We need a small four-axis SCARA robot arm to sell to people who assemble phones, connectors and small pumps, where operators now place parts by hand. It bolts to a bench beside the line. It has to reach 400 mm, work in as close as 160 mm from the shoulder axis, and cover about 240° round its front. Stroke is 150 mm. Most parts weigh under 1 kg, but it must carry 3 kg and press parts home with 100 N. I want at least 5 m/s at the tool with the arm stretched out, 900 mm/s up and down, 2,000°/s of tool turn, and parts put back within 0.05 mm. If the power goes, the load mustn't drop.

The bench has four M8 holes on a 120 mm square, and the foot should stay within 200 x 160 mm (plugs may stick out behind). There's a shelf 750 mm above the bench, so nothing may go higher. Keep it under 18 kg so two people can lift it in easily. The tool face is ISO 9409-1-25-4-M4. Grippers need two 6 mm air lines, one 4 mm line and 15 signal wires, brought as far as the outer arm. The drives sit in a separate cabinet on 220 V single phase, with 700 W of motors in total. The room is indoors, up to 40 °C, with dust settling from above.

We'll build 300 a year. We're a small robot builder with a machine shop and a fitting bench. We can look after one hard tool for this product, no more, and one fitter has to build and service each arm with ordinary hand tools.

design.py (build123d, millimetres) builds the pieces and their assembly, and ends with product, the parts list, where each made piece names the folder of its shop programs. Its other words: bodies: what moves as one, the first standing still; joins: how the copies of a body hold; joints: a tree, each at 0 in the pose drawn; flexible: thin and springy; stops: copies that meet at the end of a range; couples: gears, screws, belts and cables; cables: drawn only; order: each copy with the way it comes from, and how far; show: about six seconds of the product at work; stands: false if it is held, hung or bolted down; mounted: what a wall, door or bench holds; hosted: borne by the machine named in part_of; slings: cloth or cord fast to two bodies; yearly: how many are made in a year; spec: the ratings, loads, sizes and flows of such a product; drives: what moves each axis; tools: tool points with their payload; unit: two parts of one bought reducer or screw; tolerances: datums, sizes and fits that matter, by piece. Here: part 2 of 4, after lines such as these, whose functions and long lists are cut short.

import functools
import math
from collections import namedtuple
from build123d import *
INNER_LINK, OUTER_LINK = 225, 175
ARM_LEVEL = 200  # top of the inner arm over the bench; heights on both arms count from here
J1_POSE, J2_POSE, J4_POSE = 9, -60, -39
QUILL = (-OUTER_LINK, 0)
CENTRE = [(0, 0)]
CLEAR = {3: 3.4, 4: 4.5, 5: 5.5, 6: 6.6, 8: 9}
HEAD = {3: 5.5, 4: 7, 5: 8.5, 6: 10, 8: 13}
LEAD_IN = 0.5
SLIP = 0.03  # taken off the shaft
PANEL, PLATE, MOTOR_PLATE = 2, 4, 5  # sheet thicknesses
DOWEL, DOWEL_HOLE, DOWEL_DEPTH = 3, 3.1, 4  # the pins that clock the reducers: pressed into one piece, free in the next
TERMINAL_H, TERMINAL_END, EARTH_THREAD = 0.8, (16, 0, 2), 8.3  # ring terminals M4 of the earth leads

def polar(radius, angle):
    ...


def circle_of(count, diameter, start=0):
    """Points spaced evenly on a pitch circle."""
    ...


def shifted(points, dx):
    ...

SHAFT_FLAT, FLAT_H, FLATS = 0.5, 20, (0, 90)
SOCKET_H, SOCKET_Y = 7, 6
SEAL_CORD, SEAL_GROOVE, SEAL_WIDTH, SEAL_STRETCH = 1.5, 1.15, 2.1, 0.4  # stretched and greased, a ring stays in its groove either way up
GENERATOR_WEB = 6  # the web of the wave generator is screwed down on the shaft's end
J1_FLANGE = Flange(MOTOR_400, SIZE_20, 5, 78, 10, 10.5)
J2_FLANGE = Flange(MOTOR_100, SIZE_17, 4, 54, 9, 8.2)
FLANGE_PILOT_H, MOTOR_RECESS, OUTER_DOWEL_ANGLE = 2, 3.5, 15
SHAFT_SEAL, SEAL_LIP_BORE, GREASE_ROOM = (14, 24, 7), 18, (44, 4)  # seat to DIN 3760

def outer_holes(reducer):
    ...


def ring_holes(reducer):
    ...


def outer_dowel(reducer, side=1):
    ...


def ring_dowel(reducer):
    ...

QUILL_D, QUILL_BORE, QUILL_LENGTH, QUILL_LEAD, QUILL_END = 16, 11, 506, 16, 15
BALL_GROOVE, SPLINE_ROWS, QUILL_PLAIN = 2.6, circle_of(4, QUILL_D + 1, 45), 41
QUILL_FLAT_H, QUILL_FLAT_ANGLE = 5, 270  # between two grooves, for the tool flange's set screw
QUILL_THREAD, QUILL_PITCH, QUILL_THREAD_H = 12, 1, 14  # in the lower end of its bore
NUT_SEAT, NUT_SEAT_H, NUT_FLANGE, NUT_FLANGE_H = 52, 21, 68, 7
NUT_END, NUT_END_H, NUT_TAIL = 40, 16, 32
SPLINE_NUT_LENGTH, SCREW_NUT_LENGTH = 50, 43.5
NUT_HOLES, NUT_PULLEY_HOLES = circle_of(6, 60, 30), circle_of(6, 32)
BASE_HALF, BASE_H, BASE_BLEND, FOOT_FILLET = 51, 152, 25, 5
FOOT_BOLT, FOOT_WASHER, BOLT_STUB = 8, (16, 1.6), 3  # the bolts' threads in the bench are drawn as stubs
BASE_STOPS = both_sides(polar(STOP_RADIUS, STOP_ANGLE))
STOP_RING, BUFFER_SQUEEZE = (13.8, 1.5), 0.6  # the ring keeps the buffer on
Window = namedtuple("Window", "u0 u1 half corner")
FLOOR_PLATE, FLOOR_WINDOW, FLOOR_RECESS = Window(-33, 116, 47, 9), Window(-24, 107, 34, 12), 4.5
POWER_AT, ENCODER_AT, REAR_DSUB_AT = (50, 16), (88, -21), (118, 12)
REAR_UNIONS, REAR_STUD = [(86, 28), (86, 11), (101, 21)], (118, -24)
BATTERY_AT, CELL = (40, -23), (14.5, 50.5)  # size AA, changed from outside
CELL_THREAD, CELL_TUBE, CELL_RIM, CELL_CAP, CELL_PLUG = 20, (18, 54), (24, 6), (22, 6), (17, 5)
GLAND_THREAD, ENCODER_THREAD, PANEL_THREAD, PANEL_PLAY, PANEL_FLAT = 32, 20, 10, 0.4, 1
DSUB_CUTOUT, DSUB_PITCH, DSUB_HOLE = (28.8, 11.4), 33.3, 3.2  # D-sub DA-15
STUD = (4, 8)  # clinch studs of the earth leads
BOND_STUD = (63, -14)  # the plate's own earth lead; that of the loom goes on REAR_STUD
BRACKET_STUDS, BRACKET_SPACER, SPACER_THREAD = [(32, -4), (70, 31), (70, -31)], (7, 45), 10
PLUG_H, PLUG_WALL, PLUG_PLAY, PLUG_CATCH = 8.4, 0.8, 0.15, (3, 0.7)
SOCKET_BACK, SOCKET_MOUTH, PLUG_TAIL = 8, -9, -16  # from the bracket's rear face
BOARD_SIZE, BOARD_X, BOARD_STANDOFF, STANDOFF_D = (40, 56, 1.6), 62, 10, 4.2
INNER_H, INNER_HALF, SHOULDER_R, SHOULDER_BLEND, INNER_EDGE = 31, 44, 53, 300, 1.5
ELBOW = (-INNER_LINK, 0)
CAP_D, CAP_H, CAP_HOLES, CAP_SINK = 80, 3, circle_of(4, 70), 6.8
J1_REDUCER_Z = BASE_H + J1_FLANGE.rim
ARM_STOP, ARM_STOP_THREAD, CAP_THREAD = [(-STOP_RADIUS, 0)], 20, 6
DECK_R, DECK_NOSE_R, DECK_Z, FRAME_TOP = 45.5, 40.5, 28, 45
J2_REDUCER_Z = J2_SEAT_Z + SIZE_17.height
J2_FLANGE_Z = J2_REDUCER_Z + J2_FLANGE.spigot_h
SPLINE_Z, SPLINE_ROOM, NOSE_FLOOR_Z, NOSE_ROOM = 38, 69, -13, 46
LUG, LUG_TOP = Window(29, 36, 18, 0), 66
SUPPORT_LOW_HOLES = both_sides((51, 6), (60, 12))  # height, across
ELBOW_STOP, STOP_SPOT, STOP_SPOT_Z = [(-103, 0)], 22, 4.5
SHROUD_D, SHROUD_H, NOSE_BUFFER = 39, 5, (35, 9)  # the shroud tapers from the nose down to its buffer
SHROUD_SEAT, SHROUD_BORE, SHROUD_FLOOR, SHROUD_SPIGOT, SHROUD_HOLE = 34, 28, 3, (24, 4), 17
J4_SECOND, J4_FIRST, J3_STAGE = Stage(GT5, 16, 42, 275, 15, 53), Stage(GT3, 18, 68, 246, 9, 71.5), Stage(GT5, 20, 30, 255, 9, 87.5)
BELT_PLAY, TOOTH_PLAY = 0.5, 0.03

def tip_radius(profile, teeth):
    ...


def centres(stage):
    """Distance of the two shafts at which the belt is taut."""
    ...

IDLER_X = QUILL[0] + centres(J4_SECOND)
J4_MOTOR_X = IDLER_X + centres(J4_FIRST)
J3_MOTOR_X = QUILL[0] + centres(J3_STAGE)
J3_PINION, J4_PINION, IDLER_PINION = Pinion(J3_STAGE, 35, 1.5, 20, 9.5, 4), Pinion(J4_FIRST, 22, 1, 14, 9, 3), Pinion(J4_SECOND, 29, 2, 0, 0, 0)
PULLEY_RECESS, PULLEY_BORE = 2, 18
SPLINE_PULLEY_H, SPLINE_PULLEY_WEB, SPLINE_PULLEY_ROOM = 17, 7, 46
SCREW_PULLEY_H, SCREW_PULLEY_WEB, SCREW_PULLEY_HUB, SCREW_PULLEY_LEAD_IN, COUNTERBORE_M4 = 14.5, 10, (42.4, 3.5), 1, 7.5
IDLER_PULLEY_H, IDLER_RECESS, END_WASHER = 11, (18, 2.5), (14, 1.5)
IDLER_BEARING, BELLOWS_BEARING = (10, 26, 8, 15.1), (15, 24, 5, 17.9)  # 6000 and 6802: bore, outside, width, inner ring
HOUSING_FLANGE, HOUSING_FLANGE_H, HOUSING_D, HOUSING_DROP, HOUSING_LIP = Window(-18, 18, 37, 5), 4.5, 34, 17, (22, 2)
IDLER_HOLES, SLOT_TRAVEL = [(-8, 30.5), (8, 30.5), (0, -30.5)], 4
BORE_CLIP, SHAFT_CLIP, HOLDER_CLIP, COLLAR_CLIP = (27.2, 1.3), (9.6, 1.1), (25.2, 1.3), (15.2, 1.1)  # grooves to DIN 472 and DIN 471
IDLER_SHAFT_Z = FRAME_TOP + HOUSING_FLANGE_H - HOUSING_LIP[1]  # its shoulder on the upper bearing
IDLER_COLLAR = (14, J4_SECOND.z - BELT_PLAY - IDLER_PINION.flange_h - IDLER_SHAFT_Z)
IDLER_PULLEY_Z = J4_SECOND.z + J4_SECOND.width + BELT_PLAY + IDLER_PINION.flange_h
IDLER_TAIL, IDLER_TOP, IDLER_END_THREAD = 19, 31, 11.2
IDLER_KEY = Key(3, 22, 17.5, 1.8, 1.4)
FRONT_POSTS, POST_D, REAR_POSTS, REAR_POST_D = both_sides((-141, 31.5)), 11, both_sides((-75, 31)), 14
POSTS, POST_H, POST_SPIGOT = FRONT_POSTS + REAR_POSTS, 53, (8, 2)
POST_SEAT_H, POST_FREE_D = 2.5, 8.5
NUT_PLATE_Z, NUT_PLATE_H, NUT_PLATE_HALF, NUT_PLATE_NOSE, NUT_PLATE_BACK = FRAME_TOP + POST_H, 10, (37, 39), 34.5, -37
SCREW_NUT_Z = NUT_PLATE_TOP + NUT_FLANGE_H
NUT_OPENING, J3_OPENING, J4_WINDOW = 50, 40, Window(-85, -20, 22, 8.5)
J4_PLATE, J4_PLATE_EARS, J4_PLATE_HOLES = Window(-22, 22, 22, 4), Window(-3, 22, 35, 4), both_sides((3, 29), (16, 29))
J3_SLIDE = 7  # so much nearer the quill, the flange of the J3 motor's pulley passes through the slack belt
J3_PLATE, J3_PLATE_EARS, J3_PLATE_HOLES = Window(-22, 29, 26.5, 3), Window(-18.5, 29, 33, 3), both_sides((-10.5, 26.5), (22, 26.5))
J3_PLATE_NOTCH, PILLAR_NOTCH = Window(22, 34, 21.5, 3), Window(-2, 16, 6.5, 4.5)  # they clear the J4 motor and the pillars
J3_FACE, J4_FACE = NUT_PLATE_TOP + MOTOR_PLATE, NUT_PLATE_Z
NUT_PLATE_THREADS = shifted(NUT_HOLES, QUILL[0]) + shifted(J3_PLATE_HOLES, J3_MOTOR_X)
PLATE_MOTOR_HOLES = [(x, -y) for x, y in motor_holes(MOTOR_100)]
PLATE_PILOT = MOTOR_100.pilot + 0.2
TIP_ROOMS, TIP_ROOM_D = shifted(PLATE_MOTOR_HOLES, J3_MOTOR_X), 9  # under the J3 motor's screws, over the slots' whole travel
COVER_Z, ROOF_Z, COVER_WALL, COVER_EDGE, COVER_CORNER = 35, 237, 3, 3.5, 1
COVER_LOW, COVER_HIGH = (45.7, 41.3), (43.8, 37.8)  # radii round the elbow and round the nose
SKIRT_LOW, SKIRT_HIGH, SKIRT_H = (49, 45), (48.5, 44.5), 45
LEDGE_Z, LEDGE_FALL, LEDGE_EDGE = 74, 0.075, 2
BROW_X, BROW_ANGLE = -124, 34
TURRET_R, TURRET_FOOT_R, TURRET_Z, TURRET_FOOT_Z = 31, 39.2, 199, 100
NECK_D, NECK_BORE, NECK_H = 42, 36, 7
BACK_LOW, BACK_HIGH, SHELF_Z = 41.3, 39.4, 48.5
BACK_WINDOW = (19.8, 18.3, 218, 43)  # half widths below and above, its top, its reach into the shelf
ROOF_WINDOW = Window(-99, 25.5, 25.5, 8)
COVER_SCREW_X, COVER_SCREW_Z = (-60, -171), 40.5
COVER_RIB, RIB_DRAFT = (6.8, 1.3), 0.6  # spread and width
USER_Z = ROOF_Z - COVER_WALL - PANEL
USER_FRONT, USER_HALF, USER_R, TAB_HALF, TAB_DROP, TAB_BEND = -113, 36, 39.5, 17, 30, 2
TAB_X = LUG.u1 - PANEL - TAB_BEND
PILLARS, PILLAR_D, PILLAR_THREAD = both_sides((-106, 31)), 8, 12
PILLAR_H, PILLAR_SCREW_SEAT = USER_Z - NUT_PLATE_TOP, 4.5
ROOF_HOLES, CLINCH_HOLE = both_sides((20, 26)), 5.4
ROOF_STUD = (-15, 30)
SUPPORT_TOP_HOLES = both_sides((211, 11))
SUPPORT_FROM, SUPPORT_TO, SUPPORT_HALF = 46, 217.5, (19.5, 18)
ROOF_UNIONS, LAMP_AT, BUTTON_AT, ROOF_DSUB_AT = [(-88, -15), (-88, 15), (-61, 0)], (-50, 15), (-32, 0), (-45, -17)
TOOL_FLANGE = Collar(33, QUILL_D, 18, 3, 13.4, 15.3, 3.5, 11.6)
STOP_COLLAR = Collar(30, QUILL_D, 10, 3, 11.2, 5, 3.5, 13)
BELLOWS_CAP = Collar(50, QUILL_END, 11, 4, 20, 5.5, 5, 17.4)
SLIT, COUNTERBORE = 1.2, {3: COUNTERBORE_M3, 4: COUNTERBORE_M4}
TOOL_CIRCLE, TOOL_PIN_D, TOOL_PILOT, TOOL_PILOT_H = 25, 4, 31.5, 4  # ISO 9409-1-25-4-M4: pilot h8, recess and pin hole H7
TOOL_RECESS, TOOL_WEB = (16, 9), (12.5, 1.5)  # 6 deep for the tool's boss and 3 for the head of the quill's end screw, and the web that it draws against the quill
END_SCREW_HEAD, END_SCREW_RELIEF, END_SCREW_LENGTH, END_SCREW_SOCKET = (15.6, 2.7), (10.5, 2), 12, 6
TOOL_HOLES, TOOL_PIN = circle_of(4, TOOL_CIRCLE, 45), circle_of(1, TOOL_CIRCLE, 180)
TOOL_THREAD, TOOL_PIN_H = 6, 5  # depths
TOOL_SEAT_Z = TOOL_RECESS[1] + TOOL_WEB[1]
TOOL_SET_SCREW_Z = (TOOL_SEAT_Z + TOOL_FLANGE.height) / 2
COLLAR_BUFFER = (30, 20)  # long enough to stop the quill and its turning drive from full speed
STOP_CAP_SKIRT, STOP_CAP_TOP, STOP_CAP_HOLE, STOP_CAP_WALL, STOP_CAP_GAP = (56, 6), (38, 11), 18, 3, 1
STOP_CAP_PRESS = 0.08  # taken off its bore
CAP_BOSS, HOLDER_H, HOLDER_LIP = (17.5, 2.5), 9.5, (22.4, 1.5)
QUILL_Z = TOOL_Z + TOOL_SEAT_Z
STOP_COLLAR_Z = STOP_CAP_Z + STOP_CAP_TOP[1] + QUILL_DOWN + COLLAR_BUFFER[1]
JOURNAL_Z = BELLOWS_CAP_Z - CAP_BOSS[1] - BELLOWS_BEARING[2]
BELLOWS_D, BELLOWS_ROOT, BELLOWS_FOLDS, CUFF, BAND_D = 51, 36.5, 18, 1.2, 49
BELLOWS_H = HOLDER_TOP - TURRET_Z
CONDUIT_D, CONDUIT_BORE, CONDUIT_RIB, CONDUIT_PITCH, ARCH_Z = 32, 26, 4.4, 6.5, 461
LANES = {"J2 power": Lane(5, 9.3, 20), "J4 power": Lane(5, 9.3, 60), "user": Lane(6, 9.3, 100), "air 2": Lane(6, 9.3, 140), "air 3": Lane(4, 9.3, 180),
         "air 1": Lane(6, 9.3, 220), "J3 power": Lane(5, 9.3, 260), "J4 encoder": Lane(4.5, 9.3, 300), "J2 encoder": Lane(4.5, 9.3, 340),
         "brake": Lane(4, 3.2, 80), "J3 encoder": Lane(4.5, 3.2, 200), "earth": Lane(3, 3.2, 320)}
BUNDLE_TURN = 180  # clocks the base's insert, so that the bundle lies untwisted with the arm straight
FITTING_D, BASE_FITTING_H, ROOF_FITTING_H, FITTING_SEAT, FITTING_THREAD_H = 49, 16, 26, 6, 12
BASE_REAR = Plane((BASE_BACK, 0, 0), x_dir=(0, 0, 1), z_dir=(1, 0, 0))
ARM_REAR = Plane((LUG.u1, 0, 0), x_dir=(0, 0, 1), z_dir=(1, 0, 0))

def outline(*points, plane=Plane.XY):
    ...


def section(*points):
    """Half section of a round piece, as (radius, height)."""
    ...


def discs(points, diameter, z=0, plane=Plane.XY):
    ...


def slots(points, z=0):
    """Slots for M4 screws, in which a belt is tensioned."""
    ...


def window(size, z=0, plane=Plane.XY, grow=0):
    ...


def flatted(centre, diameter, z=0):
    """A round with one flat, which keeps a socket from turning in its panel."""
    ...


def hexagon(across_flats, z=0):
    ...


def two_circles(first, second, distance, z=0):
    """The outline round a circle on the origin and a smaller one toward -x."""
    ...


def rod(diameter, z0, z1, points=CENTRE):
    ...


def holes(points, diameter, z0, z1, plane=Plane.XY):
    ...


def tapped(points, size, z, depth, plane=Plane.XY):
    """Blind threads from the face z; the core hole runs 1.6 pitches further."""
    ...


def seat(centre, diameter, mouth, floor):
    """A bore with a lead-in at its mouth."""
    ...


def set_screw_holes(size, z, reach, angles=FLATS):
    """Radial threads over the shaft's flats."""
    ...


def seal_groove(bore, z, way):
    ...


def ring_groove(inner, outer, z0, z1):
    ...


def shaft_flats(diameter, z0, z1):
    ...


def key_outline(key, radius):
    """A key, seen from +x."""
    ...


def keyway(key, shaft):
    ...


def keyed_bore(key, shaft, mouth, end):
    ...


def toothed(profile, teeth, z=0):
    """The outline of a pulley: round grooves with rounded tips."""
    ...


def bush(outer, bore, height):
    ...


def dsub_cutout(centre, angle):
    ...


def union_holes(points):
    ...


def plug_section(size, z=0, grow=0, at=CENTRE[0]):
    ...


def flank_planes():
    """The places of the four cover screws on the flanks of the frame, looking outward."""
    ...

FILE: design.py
def make_nose_buffer():
    """Urethane ring, stretched over the shroud's spigot."""
    return bush(NOSE_BUFFER[0], SHROUD_SPIGOT[0] - BUFFER_SQUEEZE, NOSE_BUFFER[1])


def make_spline_nut_pulley():
    with BuildPart() as pulley:
        extrude(toothed(J4_SECOND.profile, J4_SECOND.large), SPLINE_PULLEY_H)
        seat(CENTRE[0], NUT_END, 0, PULLEY_RECESS)
        holes(CENTRE, SPLINE_PULLEY_ROOM, SPLINE_PULLEY_WEB, SPLINE_PULLEY_H)
        holes(CENTRE, PULLEY_BORE, 0, SPLINE_PULLEY_WEB)
        holes(NUT_PULLEY_HOLES, CLEAR[4], 0, SPLINE_PULLEY_WEB)
    return pulley.part


def make_screw_nut_pulley():
    """The free ends of its teeth are chamfered, and lead it into the slack belt."""
    (hub, hub_h), tip, top, c = SCREW_PULLEY_HUB, tip_radius(J3_STAGE.profile, J3_STAGE.large), SCREW_PULLEY_H, SCREW_PULLEY_LEAD_IN
    with BuildPart() as pulley:
        rod(hub, 0, hub_h)
        extrude(toothed(J3_STAGE.profile, J3_STAGE.large, hub_h), SCREW_PULLEY_H - hub_h)
        revolve(section((tip - c, top), (tip + c, top), (tip + c, top - 2 * c)), Axis.Z, mode=Mode.SUBTRACT)
        seat(CENTRE[0], NUT_END, 0, PULLEY_RECESS)
        holes(CENTRE, PULLEY_BORE, 0, SCREW_PULLEY_H)
        holes(NUT_PULLEY_HOLES, COUNTERBORE_M4, SCREW_PULLEY_WEB, SCREW_PULLEY_H)
        holes(NUT_PULLEY_HOLES, CLEAR[4], 0, SCREW_PULLEY_WEB)
    return pulley.part


def make_idler_shaft():
    """Its end screw clamps both pulleys on the collar; z = 0 is the shoulder on the bearings."""
    journal, stub, collar, c = (IDLER_BEARING[0] + 0.01) / 2, (IDLER_BEARING[0] - 0.02) / 2, IDLER_COLLAR[0] / 2, LEAD_IN
    clip, shoulder = -2 * IDLER_BEARING[2], IDLER_COLLAR[1]
    with BuildPart() as shaft:
        revolve(section((0, -IDLER_TAIL), (journal - c, -IDLER_TAIL), (journal, c - IDLER_TAIL), (journal, 0), (collar, 0), (collar, shoulder),
                        (stub, shoulder), (stub, IDLER_TOP - c), (stub - c, IDLER_TOP), (0, IDLER_TOP)), Axis.Z)
        ring_groove(SHAFT_CLIP[0], IDLER_COLLAR[0], clip - SHAFT_CLIP[1], clip)
        keyway(IDLER_KEY, IDLER_BEARING[0])
        tapped(CENTRE, 4, IDLER_TOP, -IDLER_END_THREAD)
    return shaft.part


def make_idler_housing():
    lip = HOUSING_FLANGE_H - HOUSING_LIP[1]
    clip = lip - 2 * IDLER_BEARING[2]
    with BuildPart() as housing:
        extrude(window(HOUSING_FLANGE), HOUSING_FLANGE_H)
        rod(HOUSING_D, -HOUSING_DROP, 0)
        seat(CENTRE[0], IDLER_BEARING[1], -HOUSING_DROP, lip)
        holes(CENTRE, BORE_CLIP[0], clip - BORE_CLIP[1], clip)
        holes(CENTRE, HOUSING_LIP[0], lip, HOUSING_FLANGE_H)
        extrude(slots(IDLER_HOLES), HOUSING_FLANGE_H, mode=Mode.SUBTRACT)
    return housing.part


def post(diameter):
    r, spigot, h, bore, c = diameter / 2, (POST_SPIGOT[0] - SLIP) / 2, POST_SPIGOT[1], CLEAR[5] / 2, 0.3
    with BuildPart() as part:
        revolve(section((bore, -h), (spigot - c, -h), (spigot, c - h), (spigot, 0), (r, 0), (r, POST_H), (spigot, POST_H),
                        (spigot, POST_H + h - c), (spigot - c, POST_H + h), (bore, POST_H + h)), Axis.Z)
    return part.part


def make_post():
    return post(POST_D)


def make_rear_post():
    return post(REAR_POST_D)


def nut_plate_plan():
    """Without the window of the J4 motor."""
    side = [(FRONT_POSTS[0][0] - POST_D / 2, NUT_PLATE_HALF[0]), (NUT_PLATE_BACK, NUT_PLATE_HALF[1])]
    with BuildSketch() as plan:
        with BuildLine():
            nose = CenterArc(QUILL, NUT_PLATE_NOSE, 90, 180)
            Polyline(nose @ 1, *[(x, -y) for x, y in side], *side[::-1], nose @ 0)
        make_face()
        fillet(plan.vertices().group_by(Axis.X)[-1], 5)
    return plan.sketch


def j3_opening():
    with BuildSketch() as opening:
        with Locations((J3_MOTOR_X - J3_SLIDE / 2, 0)):
            SlotCenterToCenter(J3_SLIDE, J3_OPENING)
    return opening.sketch


def make_screw_nut_plate():
    """The screw nut's flange lies on it without a pilot: the quill, run through its stroke, lines the nut up before its screws are tightened."""
    with BuildPart() as plate:
        extrude(nut_plate_plan(), NUT_PLATE_H)
        holes([QUILL], NUT_OPENING, 0, NUT_PLATE_H)
        extrude(j3_opening(), NUT_PLATE_H, mode=Mode.SUBTRACT)
        holes(TIP_ROOMS, TIP_ROOM_D, 0, NUT_PLATE_H)
        extrude(window(J4_WINDOW), NUT_PLATE_H, mode=Mode.SUBTRACT)
        extrude(slots(shifted(J4_PLATE_HOLES, J4_MOTOR_X)), NUT_PLATE_H, mode=Mode.SUBTRACT)
        holes(POSTS, CLEAR[5], 0, NUT_PLATE_H)
        holes(FRONT_POSTS, POST_SPIGOT[0], 0, POST_SEAT_H)
        holes(REAR_POSTS, POST_FREE_D, 0, POST_SEAT_H)
        holes(PILLARS, CLEAR[4], 0, NUT_PLATE_H)
        holes(PILLARS, COUNTERBORE_M4, 0, PILLAR_SCREW_SEAT)
        holes(NUT_PLATE_THREADS, 4, 0, NUT_PLATE_H)
    return plate.part


def make_j4_motor_plate():
    """Hangs under the screw nut plate, on screws that slide in its slots."""
    with BuildPart() as plate:
        extrude(window(J4_PLATE), MOTOR_PLATE)
        extrude(window(J4_PLATE_EARS), MOTOR_PLATE)
        holes(CENTRE, PLATE_PILOT, 0, MOTOR_PLATE)
        holes(PLATE_MOTOR_HOLES + J4_PLATE_HOLES, 4, 0, MOTOR_PLATE)
    return plate.part


def make_j3_motor_plate():
    with BuildPart() as plate:
        extrude(window(J3_PLATE), MOTOR_PLATE)
        extrude(window(J3_PLATE_EARS), MOTOR_PLATE)
        extrude(window(J3_PLATE_NOTCH), MOTOR_PLATE, mode=Mode.SUBTRACT)
        for side in (-1, 1):
            extrude(window(PILLAR_NOTCH, plane=Plane((0, side * J3_PLATE_EARS.half, 0))), MOTOR_PLATE, mode=Mode.SUBTRACT)
        holes(CENTRE, PLATE_PILOT, 0, MOTOR_PLATE)
        holes(PLATE_MOTOR_HOLES, 4, 0, MOTOR_PLATE)
        extrude(slots(J3_PLATE_HOLES), MOTOR_PLATE, mode=Mode.SUBTRACT)
    return plate.part


def make_pillar():
    with BuildPart() as pillar:
        rod(PILLAR_D, 0, PILLAR_H)
        tapped(CENTRE, 4, 0, PILLAR_THREAD)
        tapped(CENTRE, 4, PILLAR_H, -PILLAR_THREAD)
    return pillar.part


def user_plate_plan(tab_end):
    """The flat of the user plate, with its tab running out to tab_end."""
    root = TAB_X - 1
    with BuildSketch() as plan:
        with Locations((USER_FRONT / 2, 0)):
            Rectangle(-USER_FRONT, 2 * USER_HALF)
        fillet(plan.vertices().group_by(Axis.X)[0], 4)
        with BuildSketch():
            Circle(USER_R)
            with Locations((root / 2, 0)):
                Rectangle(root, 2 * USER_HALF, mode=Mode.INTERSECT)
        with Locations((tab_end / 2, 0)):
            Rectangle(tab_end, 2 * TAB_HALF)
    return plan.sketch


def make_user_plate():
    with BuildPart() as plate:
        extrude(user_plate_plan(TAB_X), PANEL)
        with BuildSketch(Plane.XZ):
            with Locations((TAB_X, -TAB_BEND)):
                Circle(TAB_BEND + PANEL)
                Circle(TAB_BEND, mode=Mode.SUBTRACT)
                Rectangle(2 * PANEL + TAB_BEND, 2 * PANEL + TAB_BEND, align=Align.MIN, mode=Mode.INTERSECT)
            with Locations((LUG.u1, -TAB_BEND)):
                Rectangle(PANEL, TAB_DROP - PANEL - TAB_BEND, align=Align.MAX)
        extrude(amount=TAB_HALF, both=True)
        holes(CENTRE, GLAND_THREAD + PANEL_PLAY, 0, PANEL)
        union_holes(ROOF_UNIONS)
        holes([LAMP_AT, BUTTON_AT], PANEL_THREAD + PANEL_PLAY, 0, PANEL)
        extrude(dsub_cutout(ROOF_DSUB_AT, 0), PANEL, mode=Mode.SUBTRACT)
        holes([ROOF_STUD], STUD[0], 0, PANEL)
        holes(PILLARS, CLEAR[4], 0, PANEL)
        holes(ROOF_HOLES, CLINCH_HOLE, 0, PANEL)
        holes(shifted(SUPPORT_TOP_HOLES, -USER_Z), CLINCH_HOLE, 0, -PANEL, ARM_REAR)
    return plate.part


def make_user_plate_support():
    """Takes the conduit's pull down to the frame; it shows in the back of the cover."""
    side = [(SUPPORT_FROM, SUPPORT_HALF[0]), (SUPPORT_TO, SUPPORT_HALF[1])]
    with BuildPart() as support:
        extrude(outline(*[(u, -v) for u, v in side], *side[::-1]), PLATE)
        fillet(support.edges().filter_by(Axis.Z), 2)
        holes(SUPPORT_LOW_HOLES + SUPPORT_TOP_HOLES, CLEAR[4], 0, PLATE)
    return support.part


def side_cut(*points):
    extrude(outline(*points, plane=Plane.XZ), 2 * SKIRT_LOW[0], both=True, mode=Mode.SUBTRACT)


@functools.cache
def cover_body(inset=0):
    """The outside of the cover or, set in by a wall, the room in it."""
    far, roof, lean = 300, ROOF_Z - inset, math.tan(math.radians(BROW_ANGLE))
    brow = BROW_X + inset / math.cos(math.radians(BROW_ANGLE))
    back = [(BACK_LOW + (BACK_HIGH - BACK_LOW) * (z - COVER_Z) / (ROOF_Z - COVER_Z) - inset, z) for z in (SHELF_Z - inset, far)]

    def plan(radii, z):
        return two_circles(radii[0] - inset, radii[1] - inset, OUTER_LINK, z)

    with BuildPart() as skirt:
        loft([plan(SKIRT_LOW, COVER_Z), plan(SKIRT_HIGH, COVER_Z + SKIRT_H)], ruled=True)
        side_cut(*[(x, LEDGE_Z - inset + LEDGE_FALL * x) for x in (-far, far)], (far, far), (-far, far))
        fillet(skirt.faces().filter_by(GeomType.PLANE).sort_by(Axis.Z)[-1].edges(), COVER_CORNER if inset else LEDGE_EDGE)
    with BuildPart() as turret:
        revolve(section((0, TURRET_FOOT_Z), (TURRET_FOOT_R - inset, TURRET_FOOT_Z), (TURRET_R - inset, TURRET_Z - inset), (0, TURRET_Z - inset)), Axis.Z)
        fillet(turret.edges().group_by(Axis.Z)[-1], COVER_CORNER if inset else LEDGE_EDGE)
    with BuildPart() as body:
        loft([plan(COVER_LOW, COVER_Z + 1), plan(COVER_HIGH, roof)], ruled=True)
        side_cut((brow + lean * (far - ROOF_Z), far), (brow - lean * ROOF_Z, 0), (-far, 0), (-far, far))
        fillet(body.faces().sort_by(Axis.Z)[-1].edges(), COVER_CORNER if inset else COVER_EDGE)
        add(skirt.part)
        ledge = max((face for face in body.faces().filter_by(GeomType.PLANE) if face.inner_wires()), key=lambda face: face.area)
        fillet(ledge.inner_wires()[0].edges(), COVER_CORNER)
        side_cut(*back, (far, far), (far, SHELF_Z - inset))
        with Locations(QUILL):
            add(turret.part)
    return body.part


def back_window():
    """The support shows through it; it notches the shelf, which passes the support's screws."""
    low, high, top, reach = BACK_WINDOW
    with BuildPart() as opening:
        extrude(outline((FRAME_TOP - 1, -low), (top, -high), (top, high), (FRAME_TOP - 1, low), plane=ARM_REAR.offset(-2)), reach - LUG.u1 + 2)
        extrude(discs(CENTRE, 2 * (SKIRT_LOW[0] - COVER_WALL) - 0.3), top, mode=Mode.INTERSECT)
    return opening.part


def top_openings():
    """The neck's bore, the window over the user plate and the holes of the roof screws."""
    with BuildPart() as openings:
        rod(NECK_BORE, TURRET_Z - 2 * COVER_WALL, TURRET_Z + NECK_H, [QUILL])
        with BuildSketch(Plane.XY.offset(ROOF_Z)) as roof:
            with Locations((ROOF_WINDOW.u0 / 2, 0)):
                Rectangle(-ROOF_WINDOW.u0, 2 * ROOF_WINDOW.half)
            fillet(roof.vertices().group_by(Axis.X)[0], ROOF_WINDOW.corner)
            Circle(ROOF_WINDOW.half)
        extrude(amount=-2 * COVER_WALL)
        rod(CLEAR[4], ROOF_Z - COVER_WALL - 1, ROOF_Z, PILLARS + ROOF_HOLES)
    return openings.part


def skirt_planes():
    """The places of the four cover screws on the outside of the skirt."""
    rise = (COVER_SCREW_Z - COVER_Z) / SKIRT_H
    back, front = (low + rise * (high - low) - deck for low, high, deck in zip(SKIRT_LOW, SKIRT_HIGH, (DECK_R, DECK_NOSE_R)))
    return [plane.offset(back + (back - front) * plane.origin.X / OUTER_LINK + 0.02) for plane in flank_planes()]


def cover_ribs():
    """A rib on each side of the four screws bridges the gap between skirt and frame; it runs up into the ledge."""
    slope, (spread, width) = math.tan(math.radians(RIB_DRAFT)), COVER_RIB
    with BuildPart() as ribs:
        for plane in flank_planes():
            for v in (-spread / 2, spread / 2):
                ends = []
                for z in (COVER_Z, LEDGE_Z + LEDGE_FALL * plane.origin.X - COVER_WALL + 1):
                    half, face = width / 2 + slope * (z - COVER_Z), slope * (FRAME_TOP - z)
                    across = Plane((plane.origin.X, plane.origin.Y, z), x_dir=plane.z_dir, z_dir=(0, 0, 1))
                    ends.append(outline((face, v - half), (2, v - half), (2, v + half), (face, v + half), plane=across))
                loft(ends, ruled=True)
    return ribs.part


def make_arm_cover():
    outside, room, openings, ribs = cover_body(), cover_body(COVER_WALL), [top_openings(), back_window()], cover_ribs()
    with BuildPart() as cover:
        add(outside)
        rod(NECK_D, TURRET_Z, TURRET_Z + NECK_H, [QUILL])
        add(room, mode=Mode.SUBTRACT)
        add(ribs)
        add(openings, mode=Mode.SUBTRACT)
        for plane in flank_planes():
            holes(CENTRE, CLEAR[4], -1, 2 * COVER_WALL, plane)
    return cover.part


# ================================================================ quill
def head_notch(size, plane):
    """Room for the head of a collar's screw, open to the outside, and to the top where the screw lies close under it."""
    length, width = size.outer / 2 - size.offset, COUNTERBORE[size.screw]
    with BuildSketch(plane) as notch:
        with Locations((length / 2, 0)):
            SlotCenterToCenter(length, width)
            if size.level + width / 2 > size.height:
                Rectangle(length + width, width, align=(Align.CENTER, Align.MAX))
    return notch.sketch


def slit_and_screw(size):
    """Makes a clamp of a collar: the screw draws the slit shut."""
    across, r = Plane((size.offset, 0, size.level), x_dir=(1, 0, 0), z_dir=(0, 1, 0)), size.outer / 2
    with Locations((r / 2 + 1, 0, 0)):
        Box(r, SLIT, 4 * size.height, mode=Mode.SUBTRACT)
    extrude(head_notch(size, across.offset(size.seat)), r, mode=Mode.SUBTRACT)
    holes(CENTRE, CLEAR[size.screw], 0, size.seat, across)
    tapped(CENTRE, size.screw, 0, -size.thread, across)


def make_stop_collar():
    """A circlip in a groove of the quill backs it."""
    r, bore, h, c = STOP_COLLAR.outer / 2, STOP_COLLAR.bore / 2, STOP_COLLAR.height, LEAD_IN
    with BuildPart() as collar:
        revolve(section((bore + c, 0), (r - c, 0), (r, c), (r, h - c), (r - c, h), (bore, h), (bore, c)), Axis.Z)
        slit_and_screw(STOP_COLLAR)
    return collar.part


def make_collar_buffer():
    """Urethane ring under the stop collar, tight on the quill; it lands on the stop cap."""
    return bush(COLLAR_BUFFER[0], QUILL_D - BUFFER_SQUEEZE, COLLAR_BUFFER[1])


def make_stop_cap():
    """The still face of the quill's lower stop: it stands on the housing of the screw nut, z = 0, and clears all that turns."""
    (skirt, skirt_h), (top, h), gap, c = STOP_CAP_SKIRT, STOP_CAP_TOP, STOP_CAP_GAP, LEAD_IN
    bore, race, tail, tail_end = (NUT_SEAT - STOP_CAP_PRESS) / 2, NUT_END / 2 + gap, NUT_TAIL / 2 + gap, SCREW_NUT_LENGTH - NUT_END_H - NUT_SEAT_H + gap
    with BuildPart() as cap:
        revolve(section((bore + c, -skirt_h), (skirt / 2, -skirt_h), (skirt / 2, STOP_CAP_WALL), (top / 2, h), (STOP_CAP_HOLE / 2, h), (STOP_CAP_HOLE / 2, tail_end),
                        (tail, tail_end), (tail, gap), (race, gap), (race, 0), (bore, 0), (bore, c - skirt_h)), Axis.Z)
    return cap.part


def make_bellows_cap():
    """Clamped on the quill's end; its boss holds the inner ring of the bellows' bearing on its shoulder."""
    r, bore, boss, low, h, c = BELLOWS_CAP.outer / 2, BELLOWS_CAP.bore / 2, CAP_BOSS[0] / 2, -CAP_BOSS[1], BELLOWS_CAP.height, LEAD_IN
    with BuildPart() as cap:
        revolve(section((bore + 0.3, low), (boss, low), (boss, 0), (r, 0), (r, h - c), (r - c, h), (bore, h), (bore, low + 0.3)), Axis.Z)
        slit_and_screw(BELLOWS_CAP)
    return cap.part


def make_bellows_holder():
    """Stands still with the bellows while the quill turns; the bearing lies in a closed bore, between lip and circlip. z = 0 is its top."""
    r, lip, c = NECK_D / 2, -HOLDER_LIP[1], LEAD_IN
    clip = lip - BELLOWS_BEARING[2]
    with BuildPart() as holder:
        revolve(section((0, -HOLDER_H), (r - c, -HOLDER_H), (r, c - HOLDER_H), (r, 0), (0, 0)), Axis.Z)
        seat(CENTRE[0], BELLOWS_BEARING[1], -HOLDER_H, lip)
        holes(CENTRE, HOLDER_CLIP[0], clip - HOLDER_CLIP[1], clip)
        holes(CENTRE, HOLDER_LIP[0], lip, 0)
    return holder.part


def make_tool_flange():
    """The end screw draws its web against the quill's end, and takes the payload and the blow of the upper stop. The clamp centres it, the set screw clocks it.
    Pilot and recess are finished with the clamp tight on a 16 mm plug, as the slit runs through them."""
    r, pilot, hole, step, h, c = TOOL_FLANGE.outer / 2, (TOOL_PILOT - 0.02) / 2, TOOL_WEB[0] / 2, TOOL_PILOT_H, TOOL_FLANGE.height, 0.3
    with BuildPart() as flange:
        revolve(section((hole, 0), (pilot - c, 0), (pilot, c), (pilot, step), (r, step), (r, h - c), (r - c, h), (hole, h)), Axis.Z)
        seat(CENTRE[0], TOOL_RECESS[0], 0, TOOL_RECESS[1])
        seat(CENTRE[0], TOOL_FLANGE.bore, h, TOOL_SEAT_Z)
        slit_and_screw(TOOL_FLANGE)
        tapped(TOOL_HOLES, 4, 0, TOOL_THREAD)
        holes(TOOL_PIN, TOOL_PIN_D, 0, TOOL_PIN_H)
        set_screw_holes(4, TOOL_SET_SCREW_Z, r, [QUILL_FLAT_ANGLE])
    return flange.part

def make_quill_end_screw():
    """Tightened to 20 N m with thread lock. Its socket runs through, and passes the tool's lines; z = 0 is the face of its head."""
    (head, head_h), r, top, c = END_SCREW_HEAD, QUILL_THREAD / 2, END_SCREW_LENGTH, 0.7 * QUILL_PITCH
    with BuildPart() as screw:
        revolve(section((0, -head_h), (head / 2, -head_h), (head / 2, 0), (r, 0), (r, top - c), (r - c, top), (0, top)), Axis.Z)
        ring_groove(END_SCREW_RELIEF[0], head, 0, END_SCREW_RELIEF[1])
        extrude(hexagon(END_SCREW_SOCKET, -head_h), head_h + top, mode=Mode.SUBTRACT)
    return screw.part


# ================================================================ bought units
def motor_socket(motor, lead):
    """Middle of the socket for the power, brake or encoder cable."""
    back = -motor.length - motor.brake
    return Vector(motor.frame / 2 + SOCKET_H / 2, -SOCKET_Y if lead == "power" else SOCKET_Y, back - motor.encoder / 2 if lead == "encoder" else back + 12)


def motor_case(motor, top, bottom, leads):
    """A length of a motor's case, relieved for the screws of its flange."""
    extrude(window(Window(-motor.frame / 2, motor.frame / 2, motor.frame / 2, motor.corner), top), bottom - top)
    holes(circle_of(4, motor.circle + 2, 45), HEAD[motor.screw] + 3.5, -motor.ear, bottom)
    holes(CENTRE, motor.rotor + 1, top - 10, bottom + 10)
    holes(CENTRE, motor.shaft + 0.04, top, bottom)
    for lead in leads:
        with Locations(motor_socket(motor, lead)):
            Box(SOCKET_H, 10, 12)


def make_stator(motor):
    with BuildPart() as stator:
        motor_case(motor, 0, -motor.length, [] if motor.brake else ["power"])
        rod(motor.pilot - 0.02, 0, motor.pilot_h)
        holes(CENTRE, motor.shaft + 0.04, 0, motor.pilot_h)
        holes(circle_of(4, motor.circle, 45), CLEAR[motor.screw], -motor.ear, 0)
    return stator.part


def make_brake(motor):
    """The spring-applied brake that is built into the motor."""
    with BuildPart() as brake:
        motor_case(motor, -motor.length, -motor.length - motor.brake, ["power", "brake"])
    return brake.part


def end_thread(motor):
    """The heights between which the end of a motor's shaft is tapped."""
    return motor.shaft_h, motor.shaft_h + GENERATOR_WEB - motor.end_screw[1] - 2


def make_rotor(motor):
    with BuildPart() as rotor:
        rod(motor.shaft - 0.01, 0.5 - motor.length - motor.brake, motor.shaft_h)
        chamfer(rotor.edges().group_by(Axis.Z)[-1], 0.4)
        rod(motor.rotor, -10.1, 10.1 - motor.length)
        if motor.brake:
            rod(motor.rotor, -motor.length - 10.1, 10.1 - motor.length - motor.brake)
        if motor.key:
            keyway(motor.key, motor.shaft)
            holes(CENTRE, motor.end_screw[0], *end_thread(motor))
        else:
            shaft_flats(motor.shaft, motor.shaft_h - FLAT_H, motor.shaft_h)
    return rotor.part


def make_encoder(motor):
    back = -motor.length - motor.brake
    with BuildPart() as encoder:
        rod(motor.frame - 4, back, back - motor.encoder)
        fillet(encoder.edges().group_by(Axis.Z)[0], 3)
        with Locations(motor_socket(motor, "encoder") - (3, 0, 0)):
            Box(SOCKET_H + 6, 10, 12)
    return encoder.part


def make_shaft_seal():
    """z = 0 is its back, toward the motor; the lip faces the grease."""
    shaft, outer, width = SHAFT_SEAL[0] / 2, SHAFT_SEAL[1] / 2 + 0.1, SHAFT_SEAL[2]
    with BuildPart() as seal:
        revolve(section((shaft + 0.5, 0), (outer, 0), (outer, width), (outer - 1.3, width), (outer - 1.3, 1.5), (shaft + 1.6, 1.5), (shaft + 1.6, width - 1),
                        (shaft + 0.4, width - 1), (shaft - 0.2, width - 2), (shaft + 0.5, width / 2)), Axis.Z)
    return seal.part


def roller_track(size, gap):
    """The crossed rollers' track between the two rings of a reducer."""
    r, z = size.ring / 2 + 2 + gap, (size.outer_h + 3) / 2
    return [(r, z - 2.5), (r + 2.5, z), (r, z + 2.5)]


def make_flexspline(size):
    """Hat-shaped flexspline, with the outer ring of the crossed roller bearing."""
    r, cup, track, recess = (size.outer - SLIP) / 2, size.cup / 2, roller_track(size, 0.04), FLANGE_PILOT_H + 0.3
    with BuildPart() as flexspline:
        revolve(section((size.pilot / 2, 0), (r, 0), (r, size.outer_h), (track[0][0], size.outer_h), *track[::-1], (track[0][0], 3.2),
                        (cup + 0.8, 3.2), (cup + 0.8, size.height - 1), (cup, size.height - 1), (cup, recess), (size.pilot / 2, recess)), Axis.Z)
        holes(outer_holes(size), CLEAR[3], 0, size.outer_h)
        holes(outer_dowel(size), DOWEL_HOLE, 0, DOWEL_DEPTH + 1)
        seal_groove(size.outer_seal, 0, 1)
    return flexspline.part


def make_circular_spline(size):
    """Circular spline, with the inner ring of the crossed roller bearing."""
    teeth, track, r, top = size.cup / 2 + 0.9, roller_track(size, 0), (size.ring - SLIP) / 2, size.height
    with BuildPart() as spline:
        revolve(section((teeth + 1.5, 4), (track[0][0], 4), *track, (track[0][0], size.outer_h), (r, size.outer_h), (r, top - 0.3), (r - 0.3, top),
                        (teeth, top), (teeth, top - 9), (teeth + 1.5, top - 9)), Axis.Z)
        holes(ring_holes(size), 3, top, top - 12)
        holes(ring_dowel(size), DOWEL_HOLE, top, top - DOWEL_DEPTH - 1)
        seal_groove(size.ring_seal, top, -1)
    return spline.part


def generator_web(flange):
    """Heights of the two faces of a wave generator's web; the first lies on the end of the motor's shaft."""
    tip = flange.motor.shaft_h - flange.rim - flange.spigot_h
    return tip, tip + GENERATOR_WEB


def make_wave_generator(flange):
    """It enters the flexspline at the toothed end only, and slides on to the key. Its elliptical cam is drawn round"""
    size, screw, (floor, web) = flange.reducer, flange.motor.end_screw[0], generator_web(flange)
    cam, hub, top = size.cup / 2 - 0.05, size.hub / 2, size.height - 1
    with BuildPart() as generator:
        revolve(section((0, 1), (hub, 1), (hub, top - 7), (cam, top - 7), (cam, top - 0.5), (cam - 0.5, top), (0, top)), Axis.Z)
        keyed_bore(flange.motor.key, flange.motor.shaft, 1, floor)
        holes(CENTRE, CLEAR[screw], floor, web)
        holes(CENTRE, HEAD[screw] + 1.5, web, top)
    return generator.part


def make_quill():
    """Hollow shaft with four spline grooves and a screw groove; it is ordered with its top turned down, the thread, the flat and the circlip's groove."""
    journal, track = JOURNAL_Z - QUILL_Z, QUILL_D / 2 + 0.6
    clip = STOP_COLLAR_Z + STOP_COLLAR.height - QUILL_Z
    with BuildSketch(Plane.XZ) as groove:
        with Locations((track, 0)):
            Circle(BALL_GROOVE / 2)
    turn = sweep(groove.sketch, Helix(QUILL_LEAD, QUILL_LEAD, track), is_frenet=True)
    with BuildPart() as quill:
        rod(QUILL_D - 0.01, 0, journal)
        rod(QUILL_END - 0.01, journal, QUILL_LENGTH)
        chamfer(quill.edges().group_by(Axis.Z)[0] + quill.edges().group_by(Axis.Z)[-1], 0.3)
        holes(CENTRE, QUILL_BORE, 0, QUILL_LENGTH)
        holes(CENTRE, QUILL_THREAD, 0, QUILL_THREAD_H)
        holes(SPLINE_ROWS, BALL_GROOVE, 0, journal - 4)
        with Locations(Rot(0, 0, QUILL_FLAT_ANGLE) * Pos(QUILL_D / 2, 0, TOOL_SET_SCREW_Z - TOOL_SEAT_Z)):
            Box(2 * SHAFT_FLAT, QUILL_D, QUILL_FLAT_H, mode=Mode.SUBTRACT)
        with Locations(*[(0, 0, z) for z in range(QUILL_PLAIN, int(journal) - QUILL_LEAD, QUILL_LEAD)]):
            add(turn, mode=Mode.SUBTRACT)
        ring_groove(COLLAR_CLIP[0], QUILL_D + 1, clip, clip + COLLAR_CLIP[1])
    return quill.part


def make_nut_housing():
    """Flanged outer ring of a rotary nut; z = 0 is the face of its flange toward the seat."""
    r, race = (NUT_SEAT - 0.02) / 2, NUT_END / 2 + 0.02
    with BuildPart() as housing:
        revolve(section((race, -NUT_SEAT_H), (r - LEAD_IN, -NUT_SEAT_H), (r, LEAD_IN - NUT_SEAT_H), (r, 0), (NUT_FLANGE / 2, 0), (NUT_FLANGE / 2, NUT_FLANGE_H),
                        (race, NUT_FLANGE_H), (race, 3), (race + 2, 1), (race + 2, -15), (race, -17)), Axis.Z)
        holes(NUT_HOLES, CLEAR[4], 0, NUT_FLANGE_H)
    return housing.part


def make_nut(length):
    r, bore, low = (NUT_END - 0.02) / 2, QUILL_D / 2 + 0.02, NUT_END_H - length
    with BuildPart() as nut:
        revolve(section((bore, low), (NUT_TAIL / 2, low), (NUT_TAIL / 2, -NUT_SEAT_H), (r, -NUT_SEAT_H), (r, -17), (r + 2, -15), (r + 2, 1), (r, 3),
                        (r, NUT_END_H), (bore, NUT_END_H)), Axis.Z)
        holes(NUT_PULLEY_HOLES, 4, NUT_END_H, NUT_END_H - 9)
        if length == SPLINE_NUT_LENGTH:
            rod(2.5, low, NUT_END_H, SPLINE_ROWS)  # rows of balls
    return nut.part


def make_belt(stage):
    """The large pulley lies on the origin, the small one toward -x; teeth are drawn on the free spans."""
    profile, distance = stage.profile, centres(stage)
    large, small = tip_radius(profile, stage.large), tip_radius(profile, stage.small)
    lean = math.asin((large - small) / distance)
    with BuildPart() as belt:
        extrude(two_circles(large + profile.back, small + profile.back, distance), stage.width)
        extrude(two_circles(large, small, distance), stage.width, mode=Mode.SUBTRACT)
        for side in (-1, 1):
            span = Plane(origin=(0, 0, 0), x_dir=(-math.cos(lean), -side * math.sin(lean), 0), z_dir=(0, 0, 1))
            crown = -side * (large - profile.depth + profile.groove)
            extrude(discs([(s, crown) for s in range(13, int(distance * math.cos(lean)) - 8, profile.pitch)], 2 * (profile.groove - TOOTH_PLAY), plane=span), stage.width)
    return belt.part


def teeth_height(size):
    return size.stage.width + 2 * BELT_PLAY


def hub_screw_z(size):
    return teeth_height(size) + size.flange_h + size.hub_h / 2


def flanged_pulley(size):
    """z = 0 is the lower end of the teeth."""
    top = teeth_height(size)
    extrude(toothed(size.stage.profile, size.stage.small), top)
    rod(size.flange, -size.flange_h, 0)
    rod(size.flange, top, top + size.flange_h)


def make_motor_pulley(size, motor, face):
    """Its stepped bore stops on the end of the shaft of the motor whose face is at that height."""
    end, tip = hub_screw_z(size) + size.hub_h / 2, face - motor.shaft_h - size.stage.z + BELT_PLAY
    with BuildPart() as pulley:
        flanged_pulley(size)
        rod(size.hub, end - size.hub_h, end)
        if motor.key:
            keyed_bore(motor.key, motor.shaft, end, tip)
            holes(CENTRE, CLEAR[size.screw], -size.flange_h, tip)
        else:
            seat(CENTRE[0], motor.shaft, end, tip)
            holes(CENTRE, motor.shaft - 3, -size.flange_h, tip)
            set_screw_holes(size.screw, hub_screw_z(size), size.hub / 2)
    return pulley.part


def make_idler_pinion():
    with BuildPart() as pulley:
        flanged_pulley(IDLER_PINION)
        keyed_bore(IDLER_KEY, IDLER_BEARING[0], -IDLER_PINION.flange_h, teeth_height(IDLER_PINION) + IDLER_PINION.flange_h)
    return pulley.part


def make_idler_pulley():
    with BuildPart() as pulley:
        extrude(toothed(J4_FIRST.profile, J4_FIRST.large), IDLER_PULLEY_H)
        keyed_bore(IDLER_KEY, IDLER_BEARING[0], 0, IDLER_PULLEY_H)
        holes(CENTRE, IDLER_RECESS[0], IDLER_PULLEY_H - IDLER_RECESS[1], IDLER_PULLEY_H)
    return pulley.part


def make_key(key, shaft):
    with BuildPart() as part:
        extrude(key_outline(key, shaft / 2 - key.depth), key.width)
    return part.part


def make_bellows():
    cuff, pitch = NECK_D / 2, (BELLOWS_H - 2 * NECK_H - 2) / BELLOWS_FOLDS
    folds = [((BELLOWS_D if k % 2 else BELLOWS_ROOT) / 2, NECK_H + 1 + k * pitch / 2) for k in range(1, 2 * BELLOWS_FOLDS)]
    outside = [(cuff + CUFF, 0), (cuff + CUFF, NECK_H + 1), *folds, (cuff + CUFF, BELLOWS_H - NECK_H - 1), (cuff + CUFF, BELLOWS_H)]
    with BuildPart() as bellows:
        revolve(section(*outside, *[(r - CUFF, z) for r, z in outside[::-1]]), Axis.Z)
        for z in (CUFF / 2, BELLOWS_H - NECK_H + CUFF / 2):  # clamp bands
            revolve(section((cuff, z), (BAND_D / 2, z), (BAND_D / 2, z + NECK_H - CUFF), (cuff, z + NECK_H - CUFF)), Axis.Z)
    return bellows.part


def lane_at(lane, in_base):
    return polar(lane.radius, BUNDLE_TURN - lane.angle if in_base else lane.angle)


def make_conduit_fitting(height, in_base):
    """Its insert grips each line of the bundle."""
    r, bore, thread = FITTING_D / 2, CONDUIT_BORE / 2, GLAND_THREAD / 2
    with BuildPart() as fitting:
        revolve(section((0, -FITTING_THREAD_H), (thread, -FITTING_THREAD_H), (thread, 0), (r, 0), (r, height), (CONDUIT_D / 2, height),
                        (CONDUIT_D / 2, FITTING_SEAT), (bore, FITTING_SEAT), (bore, -FITTING_SEAT), (0, -FITTING_SEAT)), Axis.Z)
        fillet(fitting.edges().group_by(Axis.Z)[-1].sort_by(SortBy.LENGTH)[-1], 4)
        holes(circle_of(8, FITTING_D + 22), 24, 3, height)
        for lane in LANES.values():
            holes([lane_at(lane, in_base)], lane.d + 0.1, -FITTING_THREAD_H, 0)
    return fitting.part


def make_panel_nut(thread, across_flats, height):
    with BuildPart() as nut:
        extrude(hexagon(across_flats), -height)
        holes(CENTRE, thread, 0, -height)
    return nut.part


def make_round_connector(outer, height, thread, pins):
    with BuildPart() as connector:
        rod(outer, 0, height)
        fillet(connector.edges().group_by(Axis.Z)[-1], 2)
        extrude(flatted(CENTRE[0], thread), -14)
        holes(CENTRE, outer - 10, height - 10, height)
        rod(1.6, height - 10, height - 3, circle_of(pins, outer - 16) + circle_of(pins // 3, (outer - 16) / 2))
        with Locations((outer / 2 - 5, 0, height - 5)):
            Box(3, 3, 10)  # key
    return connector.part


def make_air_union(size):
    with BuildPart() as union:
        extrude(hexagon(size.flats), 3)
        rod(size.thread, -14, 0)
        rod(size.flats - 2, 3, 9.5)
        rod(size.tube + 2, 9.5, 10.5)
        rod(size.flats - 2, 10.5, 12)
        holes(CENTRE, size.tube, -14, 12)
    return union.part


def make_user_connector():
    with BuildPart() as connector:
        with BuildSketch():
            RectangleRounded(39.2, 12.5, 1)
        extrude(amount=1)
        with BuildSketch(Plane.XY.offset(-7)):
            RectangleRounded(27.5, 10.7, 2)
        extrude(amount=7)
        with BuildSketch(Plane.XY.offset(1)) as shell:
            Trapezoid(25, 8, 80)
            fillet(shell.vertices(), 2)
        extrude(amount=6)
        holes([(2.74 * (k - 7) / 2, 1.42 if k % 2 else -1.42) for k in range(15)], 1.1, 3, 7)
        holes([(side * DSUB_PITCH / 2, 0) for side in (-1, 1)], DSUB_HOLE, 0, 1)
    return connector.part


def make_jack_post():
    with BuildPart() as post:
        extrude(hexagon(4.8), 4.8)
        rod(3, -6, 0)
        holes(CENTRE, 2.8, 1, 4.8)
    return post.part


def make_loom_socket(size):
    """z = 0 is the face of its ears, behind the bracket; two barbs hold it from the front. The rib in its mouth keys the plug."""
    side, top, (catch, catch_h), face = size.width / 2, PLUG_H / 2, PLUG_CATCH, -PANEL - 0.1
    with BuildPart() as socket_:
        extrude(plug_section(size, SOCKET_MOUTH), SOCKET_BACK - SOCKET_MOUTH)
        extrude(window(Window(-top + 1, top - 1, side + 1.5, 0)), 1)
        for y in (-1, 1):
            extrude(outline((y * side, face), (y * (side + catch_h), face), (y * side, face - 3), plane=Plane.YZ), catch / 2, both=True)
        extrude(outline((top, SOCKET_MOUTH), (top + catch_h, SOCKET_MOUTH + 2), (top, SOCKET_MOUTH + 2), plane=Plane.XZ), catch / 2, both=True)
        extrude(plug_section(size, SOCKET_MOUTH, -PLUG_WALL), -PANEL - SOCKET_MOUTH, mode=Mode.SUBTRACT)
        extrude(window(Window(-top, 2 - top, 0.5, 0), SOCKET_MOUTH), -PANEL - SOCKET_MOUTH)
    return socket_.part


def make_loom_plug(size):
    """Lies as it does in its socket; the hook of its latch stands behind the socket's catch."""
    top, (catch, catch_h), hook = PLUG_H / 2, PLUG_CATCH, SOCKET_MOUTH + 2.1
    arm, nose = top + catch_h + PLUG_PLAY, -PANEL - PLUG_PLAY - SOCKET_MOUTH
    with BuildPart() as plug:
        extrude(plug_section(size, SOCKET_MOUTH, -PLUG_WALL - PLUG_PLAY), nose)
        extrude(window(Window(-top, 2 - top, 0.5, 0), SOCKET_MOUTH, grow=PLUG_PLAY), nose, mode=Mode.SUBTRACT)
        extrude(plug_section(size, PLUG_TAIL), SOCKET_MOUTH - PLUG_TAIL)
        extrude(outline((top, PLUG_TAIL), (arm + PLUG_WALL, PLUG_TAIL), (arm + PLUG_WALL, hook + 2), (arm, hook + 2), (top + PLUG_PLAY, hook + 0.5),
                        (top + PLUG_PLAY, hook), (arm, hook), (arm, PLUG_TAIL + 1), (top, PLUG_TAIL + 1), plane=Plane.XZ), catch / 2, both=True)
    return plug.part


def make_bracket_spacer():
    with BuildPart() as spacer:
        extrude(hexagon(BRACKET_SPACER[0]), -BRACKET_SPACER[1])
        holes(CENTRE, 4, 0, -SPACER_THREAD)
        holes(CENTRE, 4, -BRACKET_SPACER[1], SPACER_THREAD - BRACKET_SPACER[1])
    return spacer.part


def make_earth_terminal():
    reach, _, axis = TERMINAL_END
    with BuildPart() as terminal:
        rod(8, 0, TERMINAL_H)
        extrude(window(Window(0, reach, axis, 0)), TERMINAL_H)
        extrude(discs(CENTRE, 2 * axis - 0.4, reach / 2, Plane((0, 0, axis), z_dir=(1, 0, 0))), reach / 2)
        holes(CENTRE, 4.3, 0, TERMINAL_H)
    return terminal.part


def make_clinch_stud():
    with BuildPart() as stud:
        rod(STUD[0], 0, STUD[1])
    return stud.part


def make_lamp():
    with BuildPart() as lamp:
        rod(16, 0, 15)
        fillet(lamp.edges().group_by(Axis.Z)[-1], 7.5)
        rod(PANEL_THREAD, -14, 0)
    return lamp.part


def make_release_button():
    with BuildPart() as button:
        rod(13, 0, 3)
        rod(9, 3, 7)
        rod(PANEL_THREAD, -14, 0)
    return button.part


def make_battery_holder():
    """z = 0 is the outside of the panel."""
    with BuildPart() as holder:
        rod(CELL_RIM[0], 0, CELL_RIM[1])
        extrude(flatted(CENTRE[0], CELL_THREAD), -14)
        rod(CELL_TUBE[0], -CELL_TUBE[1], 0)
        holes(CENTRE, CELL[0] + 0.3, -CELL[1], CELL_RIM[1])
        holes(CENTRE, CELL_PLUG[0], CELL_RIM[1] - CELL_PLUG[1] - 1, CELL_RIM[1])
    return holder.part


def make_battery_cap():
    """z = 0 lies on the holder's rim; its contact bears on the cell."""
    with BuildPart() as cap:
        rod(CELL_CAP[0], 0, CELL_CAP[1])
        fillet(cap.edges().group_by(Axis.Z)[-1], 1)
        rod(CELL_PLUG[0], -CELL_PLUG[1], 0)
        rod(6, -CELL_RIM[1], 0)
        with Locations((0, 0, CELL_CAP[1])):
            Box(16, 2, 5, mode=Mode.SUBTRACT)  # slot for a coin
    return cap.part


def make_battery():
    with BuildPart() as cell:
        rod(CELL[0], 0, CELL[1] - 1.2)
        rod(5.1, 0, CELL[1])
    return cell.part


def dowel_pin(length):
    with BuildPart() as pin:
        rod(DOWEL, 0, length)
        chamfer(pin.edges().filter_by(GeomType.CIRCLE), 0.3)
    return pin.part


def make_clinch_nut():
    with BuildPart() as nut:
        rod(CLINCH_HOLE, -0.9, 0)
        rod(7.9, 0, 2)
        holes(CENTRE, 4, -0.9, 2)
    return nut.part


def make_circlip(outer, bore, thickness):
    with BuildPart() as clip:
        rod(outer, -thickness, 0)
        holes(CENTRE, bore, -thickness, 0)
        with Locations((outer / 2, 0, 0)):
            Box(outer, 2, 4 * thickness, mode=Mode.SUBTRACT)
    return clip.part


def make_inverted_circlip(outer, bore, thickness):
    """Its bore is plain and centred: it tapers toward the gap on its outside, and its lugs point into the groove."""
    taper, gap, lug = 1.2, 5, 3
    with BuildPart() as clip:
        with BuildSketch():
            Circle(outer / 2)
            Rectangle(outer, gap + 2 * lug, align=(Align.MIN, Align.CENTER), mode=Mode.INTERSECT)
            with Locations((-taper / 2, 0)):
                Circle((outer - taper) / 2)
            Circle(bore / 2, mode=Mode.SUBTRACT)
            Rectangle(outer, gap, align=(Align.MIN, Align.CENTER), mode=Mode.SUBTRACT)
        extrude(amount=-thickness)
    return clip.part


def make_o_ring(bore):
    with BuildPart() as ring:
        Torus((bore + SEAL_CORD) / 2, SEAL_CORD / 2)
    return ring.part


def bearing_ring(size, inner):
    bore, outer, width, split = size
    return bush(split, bore, width) if inner else bush(outer, split + 0.1, width)


@functools.cache
def cap_screw(size, length):
    with BuildPart() as screw:
        rod(HEAD[size], 0, size)
        chamfer(screw.edges().group_by(Axis.Z)[-1], size / 10)
        rod(size, -length, 0)
        extrude(hexagon({3: 2.5, 4: 3, 5: 4, 6: 5, 8: 6}[size], size), -0.55 * size, mode=Mode.SUBTRACT)
    return screw.part


def hexagon_screw(size, length):
    with BuildPart() as screw:
        extrude(hexagon(HEAD[size]), 0.7 * size)
        rod(size, -length, 0)
    return screw.part


def hexagon_nut(size):
    with BuildPart() as nut:
        extrude(hexagon(HEAD[size]), 0.8 * size)
        holes(CENTRE, size, 0, 0.8 * size)
    return nut.part


def with_washer(screw, washer):
    """z = 0 is the face of the captive washer."""
    with BuildPart() as both:
        with Locations((0, 0, washer[1])):
            add(screw)
        rod(washer[0], 0, washer[1])
    return both.part


@functools.cache
def button_screw(size, length):
    r, h = 0.95 * size, 0.55 * size
    with BuildPart() as screw:
        with BuildSketch(Plane.XZ):
            with BuildLine():
                Polyline((0.4 * r, h), (0, h), (0, -length), (size / 2, -length), (size / 2, 0), (r, 0), (r, 0.15 * h))
                ThreePointArc((r, 0.15 * h), (0.75 * r, 0.68 * h), (0.4 * r, h))
            make_face()
        revolve(axis=Axis.Z)
        extrude(hexagon({3: 2, 4: 2.5}[size], h), -0.6 * h, mode=Mode.SUBTRACT)
    return screw.part


def countersunk_screw(size, length):
    with BuildPart() as screw:
        revolve(section((0, 0), (1.12 * size, 0), (size / 2, -0.62 * size), (size / 2, -length), (0, -length)), Axis.Z)
        extrude(hexagon(2), -1.2, mode=Mode.SUBTRACT)
    return screw.part


@functools.cache
def set_screw(size, length):
    with BuildPart() as screw:
        rod(size, -length, 0)
        chamfer(screw.edges().group_by(Axis.Z)[0], 0.12 * size)
        extrude(hexagon(size / 2), -0.4 * length, mode=Mode.SUBTRACT)
    return screw.part


# ================================================================ places
NO_TURN, QUARTER, FLIP = Location(), Rot(0, 0, 90), Rot(180, 0, 0)
BENCH = Pos(0, 0, BOLT_STUB)
INNER = BENCH * Pos(0, 0, ARM_LEVEL) * Rot(0, 0, J1_POSE)
OUTER = INNER * Pos(*ELBOW) * Rot(0, 0, J2_POSE)
SPINDLE = OUTER * Pos(*QUILL) * Rot(0, 0, J4_POSE)
NOSE = OUTER * Pos(*QUILL)
J1_GEAR = BENCH * Pos(0, 0, J1_REDUCER_Z)
J1_MOTOR = BENCH * Pos(0, 0, BASE_H - J1_FLANGE.spigot_h)
J2_GEAR = OUTER * Pos(0, 0, J2_REDUCER_Z) * FLIP
J2_MOTOR = OUTER * Pos(0, 0, J2_FLANGE_Z + J2_FLANGE.rim) * FLIP
J2_OUTPUT = INNER * Pos(*ELBOW, J2_REDUCER_Z) * FLIP
J3_AXIS, J4_AXIS, IDLER = OUTER * Pos(J3_MOTOR_X, 0), OUTER * Pos(J4_MOTOR_X, 0), OUTER * Pos(IDLER_X, 0)
J3_MOTOR, J4_MOTOR = J3_AXIS * Pos(0, 0, J3_FACE) * FLIP, J4_AXIS * Pos(0, 0, J4_FACE) * FLIP
J3_PULLEY = J3_AXIS * Pos(0, 0, J3_STAGE.z - BELT_PLAY) * Rot(0, 0, -90)
J4_PULLEY = J4_AXIS * Pos(0, 0, J4_FIRST.z - BELT_PLAY)
IDLER_SHAFT = IDLER * Pos(0, 0, IDLER_SHAFT_Z)
IDLER_END = IDLER * Pos(0, 0, IDLER_PULLEY_Z + IDLER_PULLEY_H - IDLER_RECESS[1])
SPLINE_PULLEY = SPINDLE * Pos(0, 0, SPLINE_Z + NUT_END_H - PULLEY_RECESS)
SCREW_NUT = NOSE * Pos(0, 0, SCREW_NUT_Z) * FLIP
SCREW_PULLEY = SCREW_NUT * Pos(0, 0, NUT_END_H - PULLEY_RECESS)
REAR = BENCH * BASE_REAR.location
CELL_HOLDER = REAR * Pos(*BATTERY_AT, PANEL)
ROOF = OUTER * Pos(0, 0, USER_Z)
BACK = OUTER * ARM_REAR.location
FLOOR_Z = FLOOR_RECESS - PANEL
BOARD = BENCH * Pos(BOARD_X, 0, FLOOR_Z + BOARD_STANDOFF)
STOPS = [*[BENCH * Pos(x, y, BASE_H) for x, y in BASE_STOPS], INNER * Pos(*ARM_STOP[0], -INNER_H) * FLIP, OUTER * Pos(*ELBOW_STOP[0], STOP_SPOT_Z) * FLIP]
CAPS = [INNER * Pos(0, 0, -CAP_H), INNER * Pos(*ELBOW, CAP_H - INNER_H) * FLIP]
DSUBS = [REAR * Pos(*REAR_DSUB_AT, PANEL) * QUARTER, ROOF * Pos(*ROOF_DSUB_AT, PANEL)]
BRACKET = REAR * Pos(0, 0, -BRACKET_SPACER[1])
EARTH_STUDS = [REAR * Pos(*REAR_STUD, PANEL) * FLIP, ROOF * Pos(*ROOF_STUD, PANEL) * FLIP, REAR * Pos(*BOND_STUD, PANEL) * FLIP]
ON_STUDS = [stud * Pos(0, 0, PANEL) * Rot(0, 0, angle) for stud, angle in zip(EARTH_STUDS, (-135, 0, -45))]
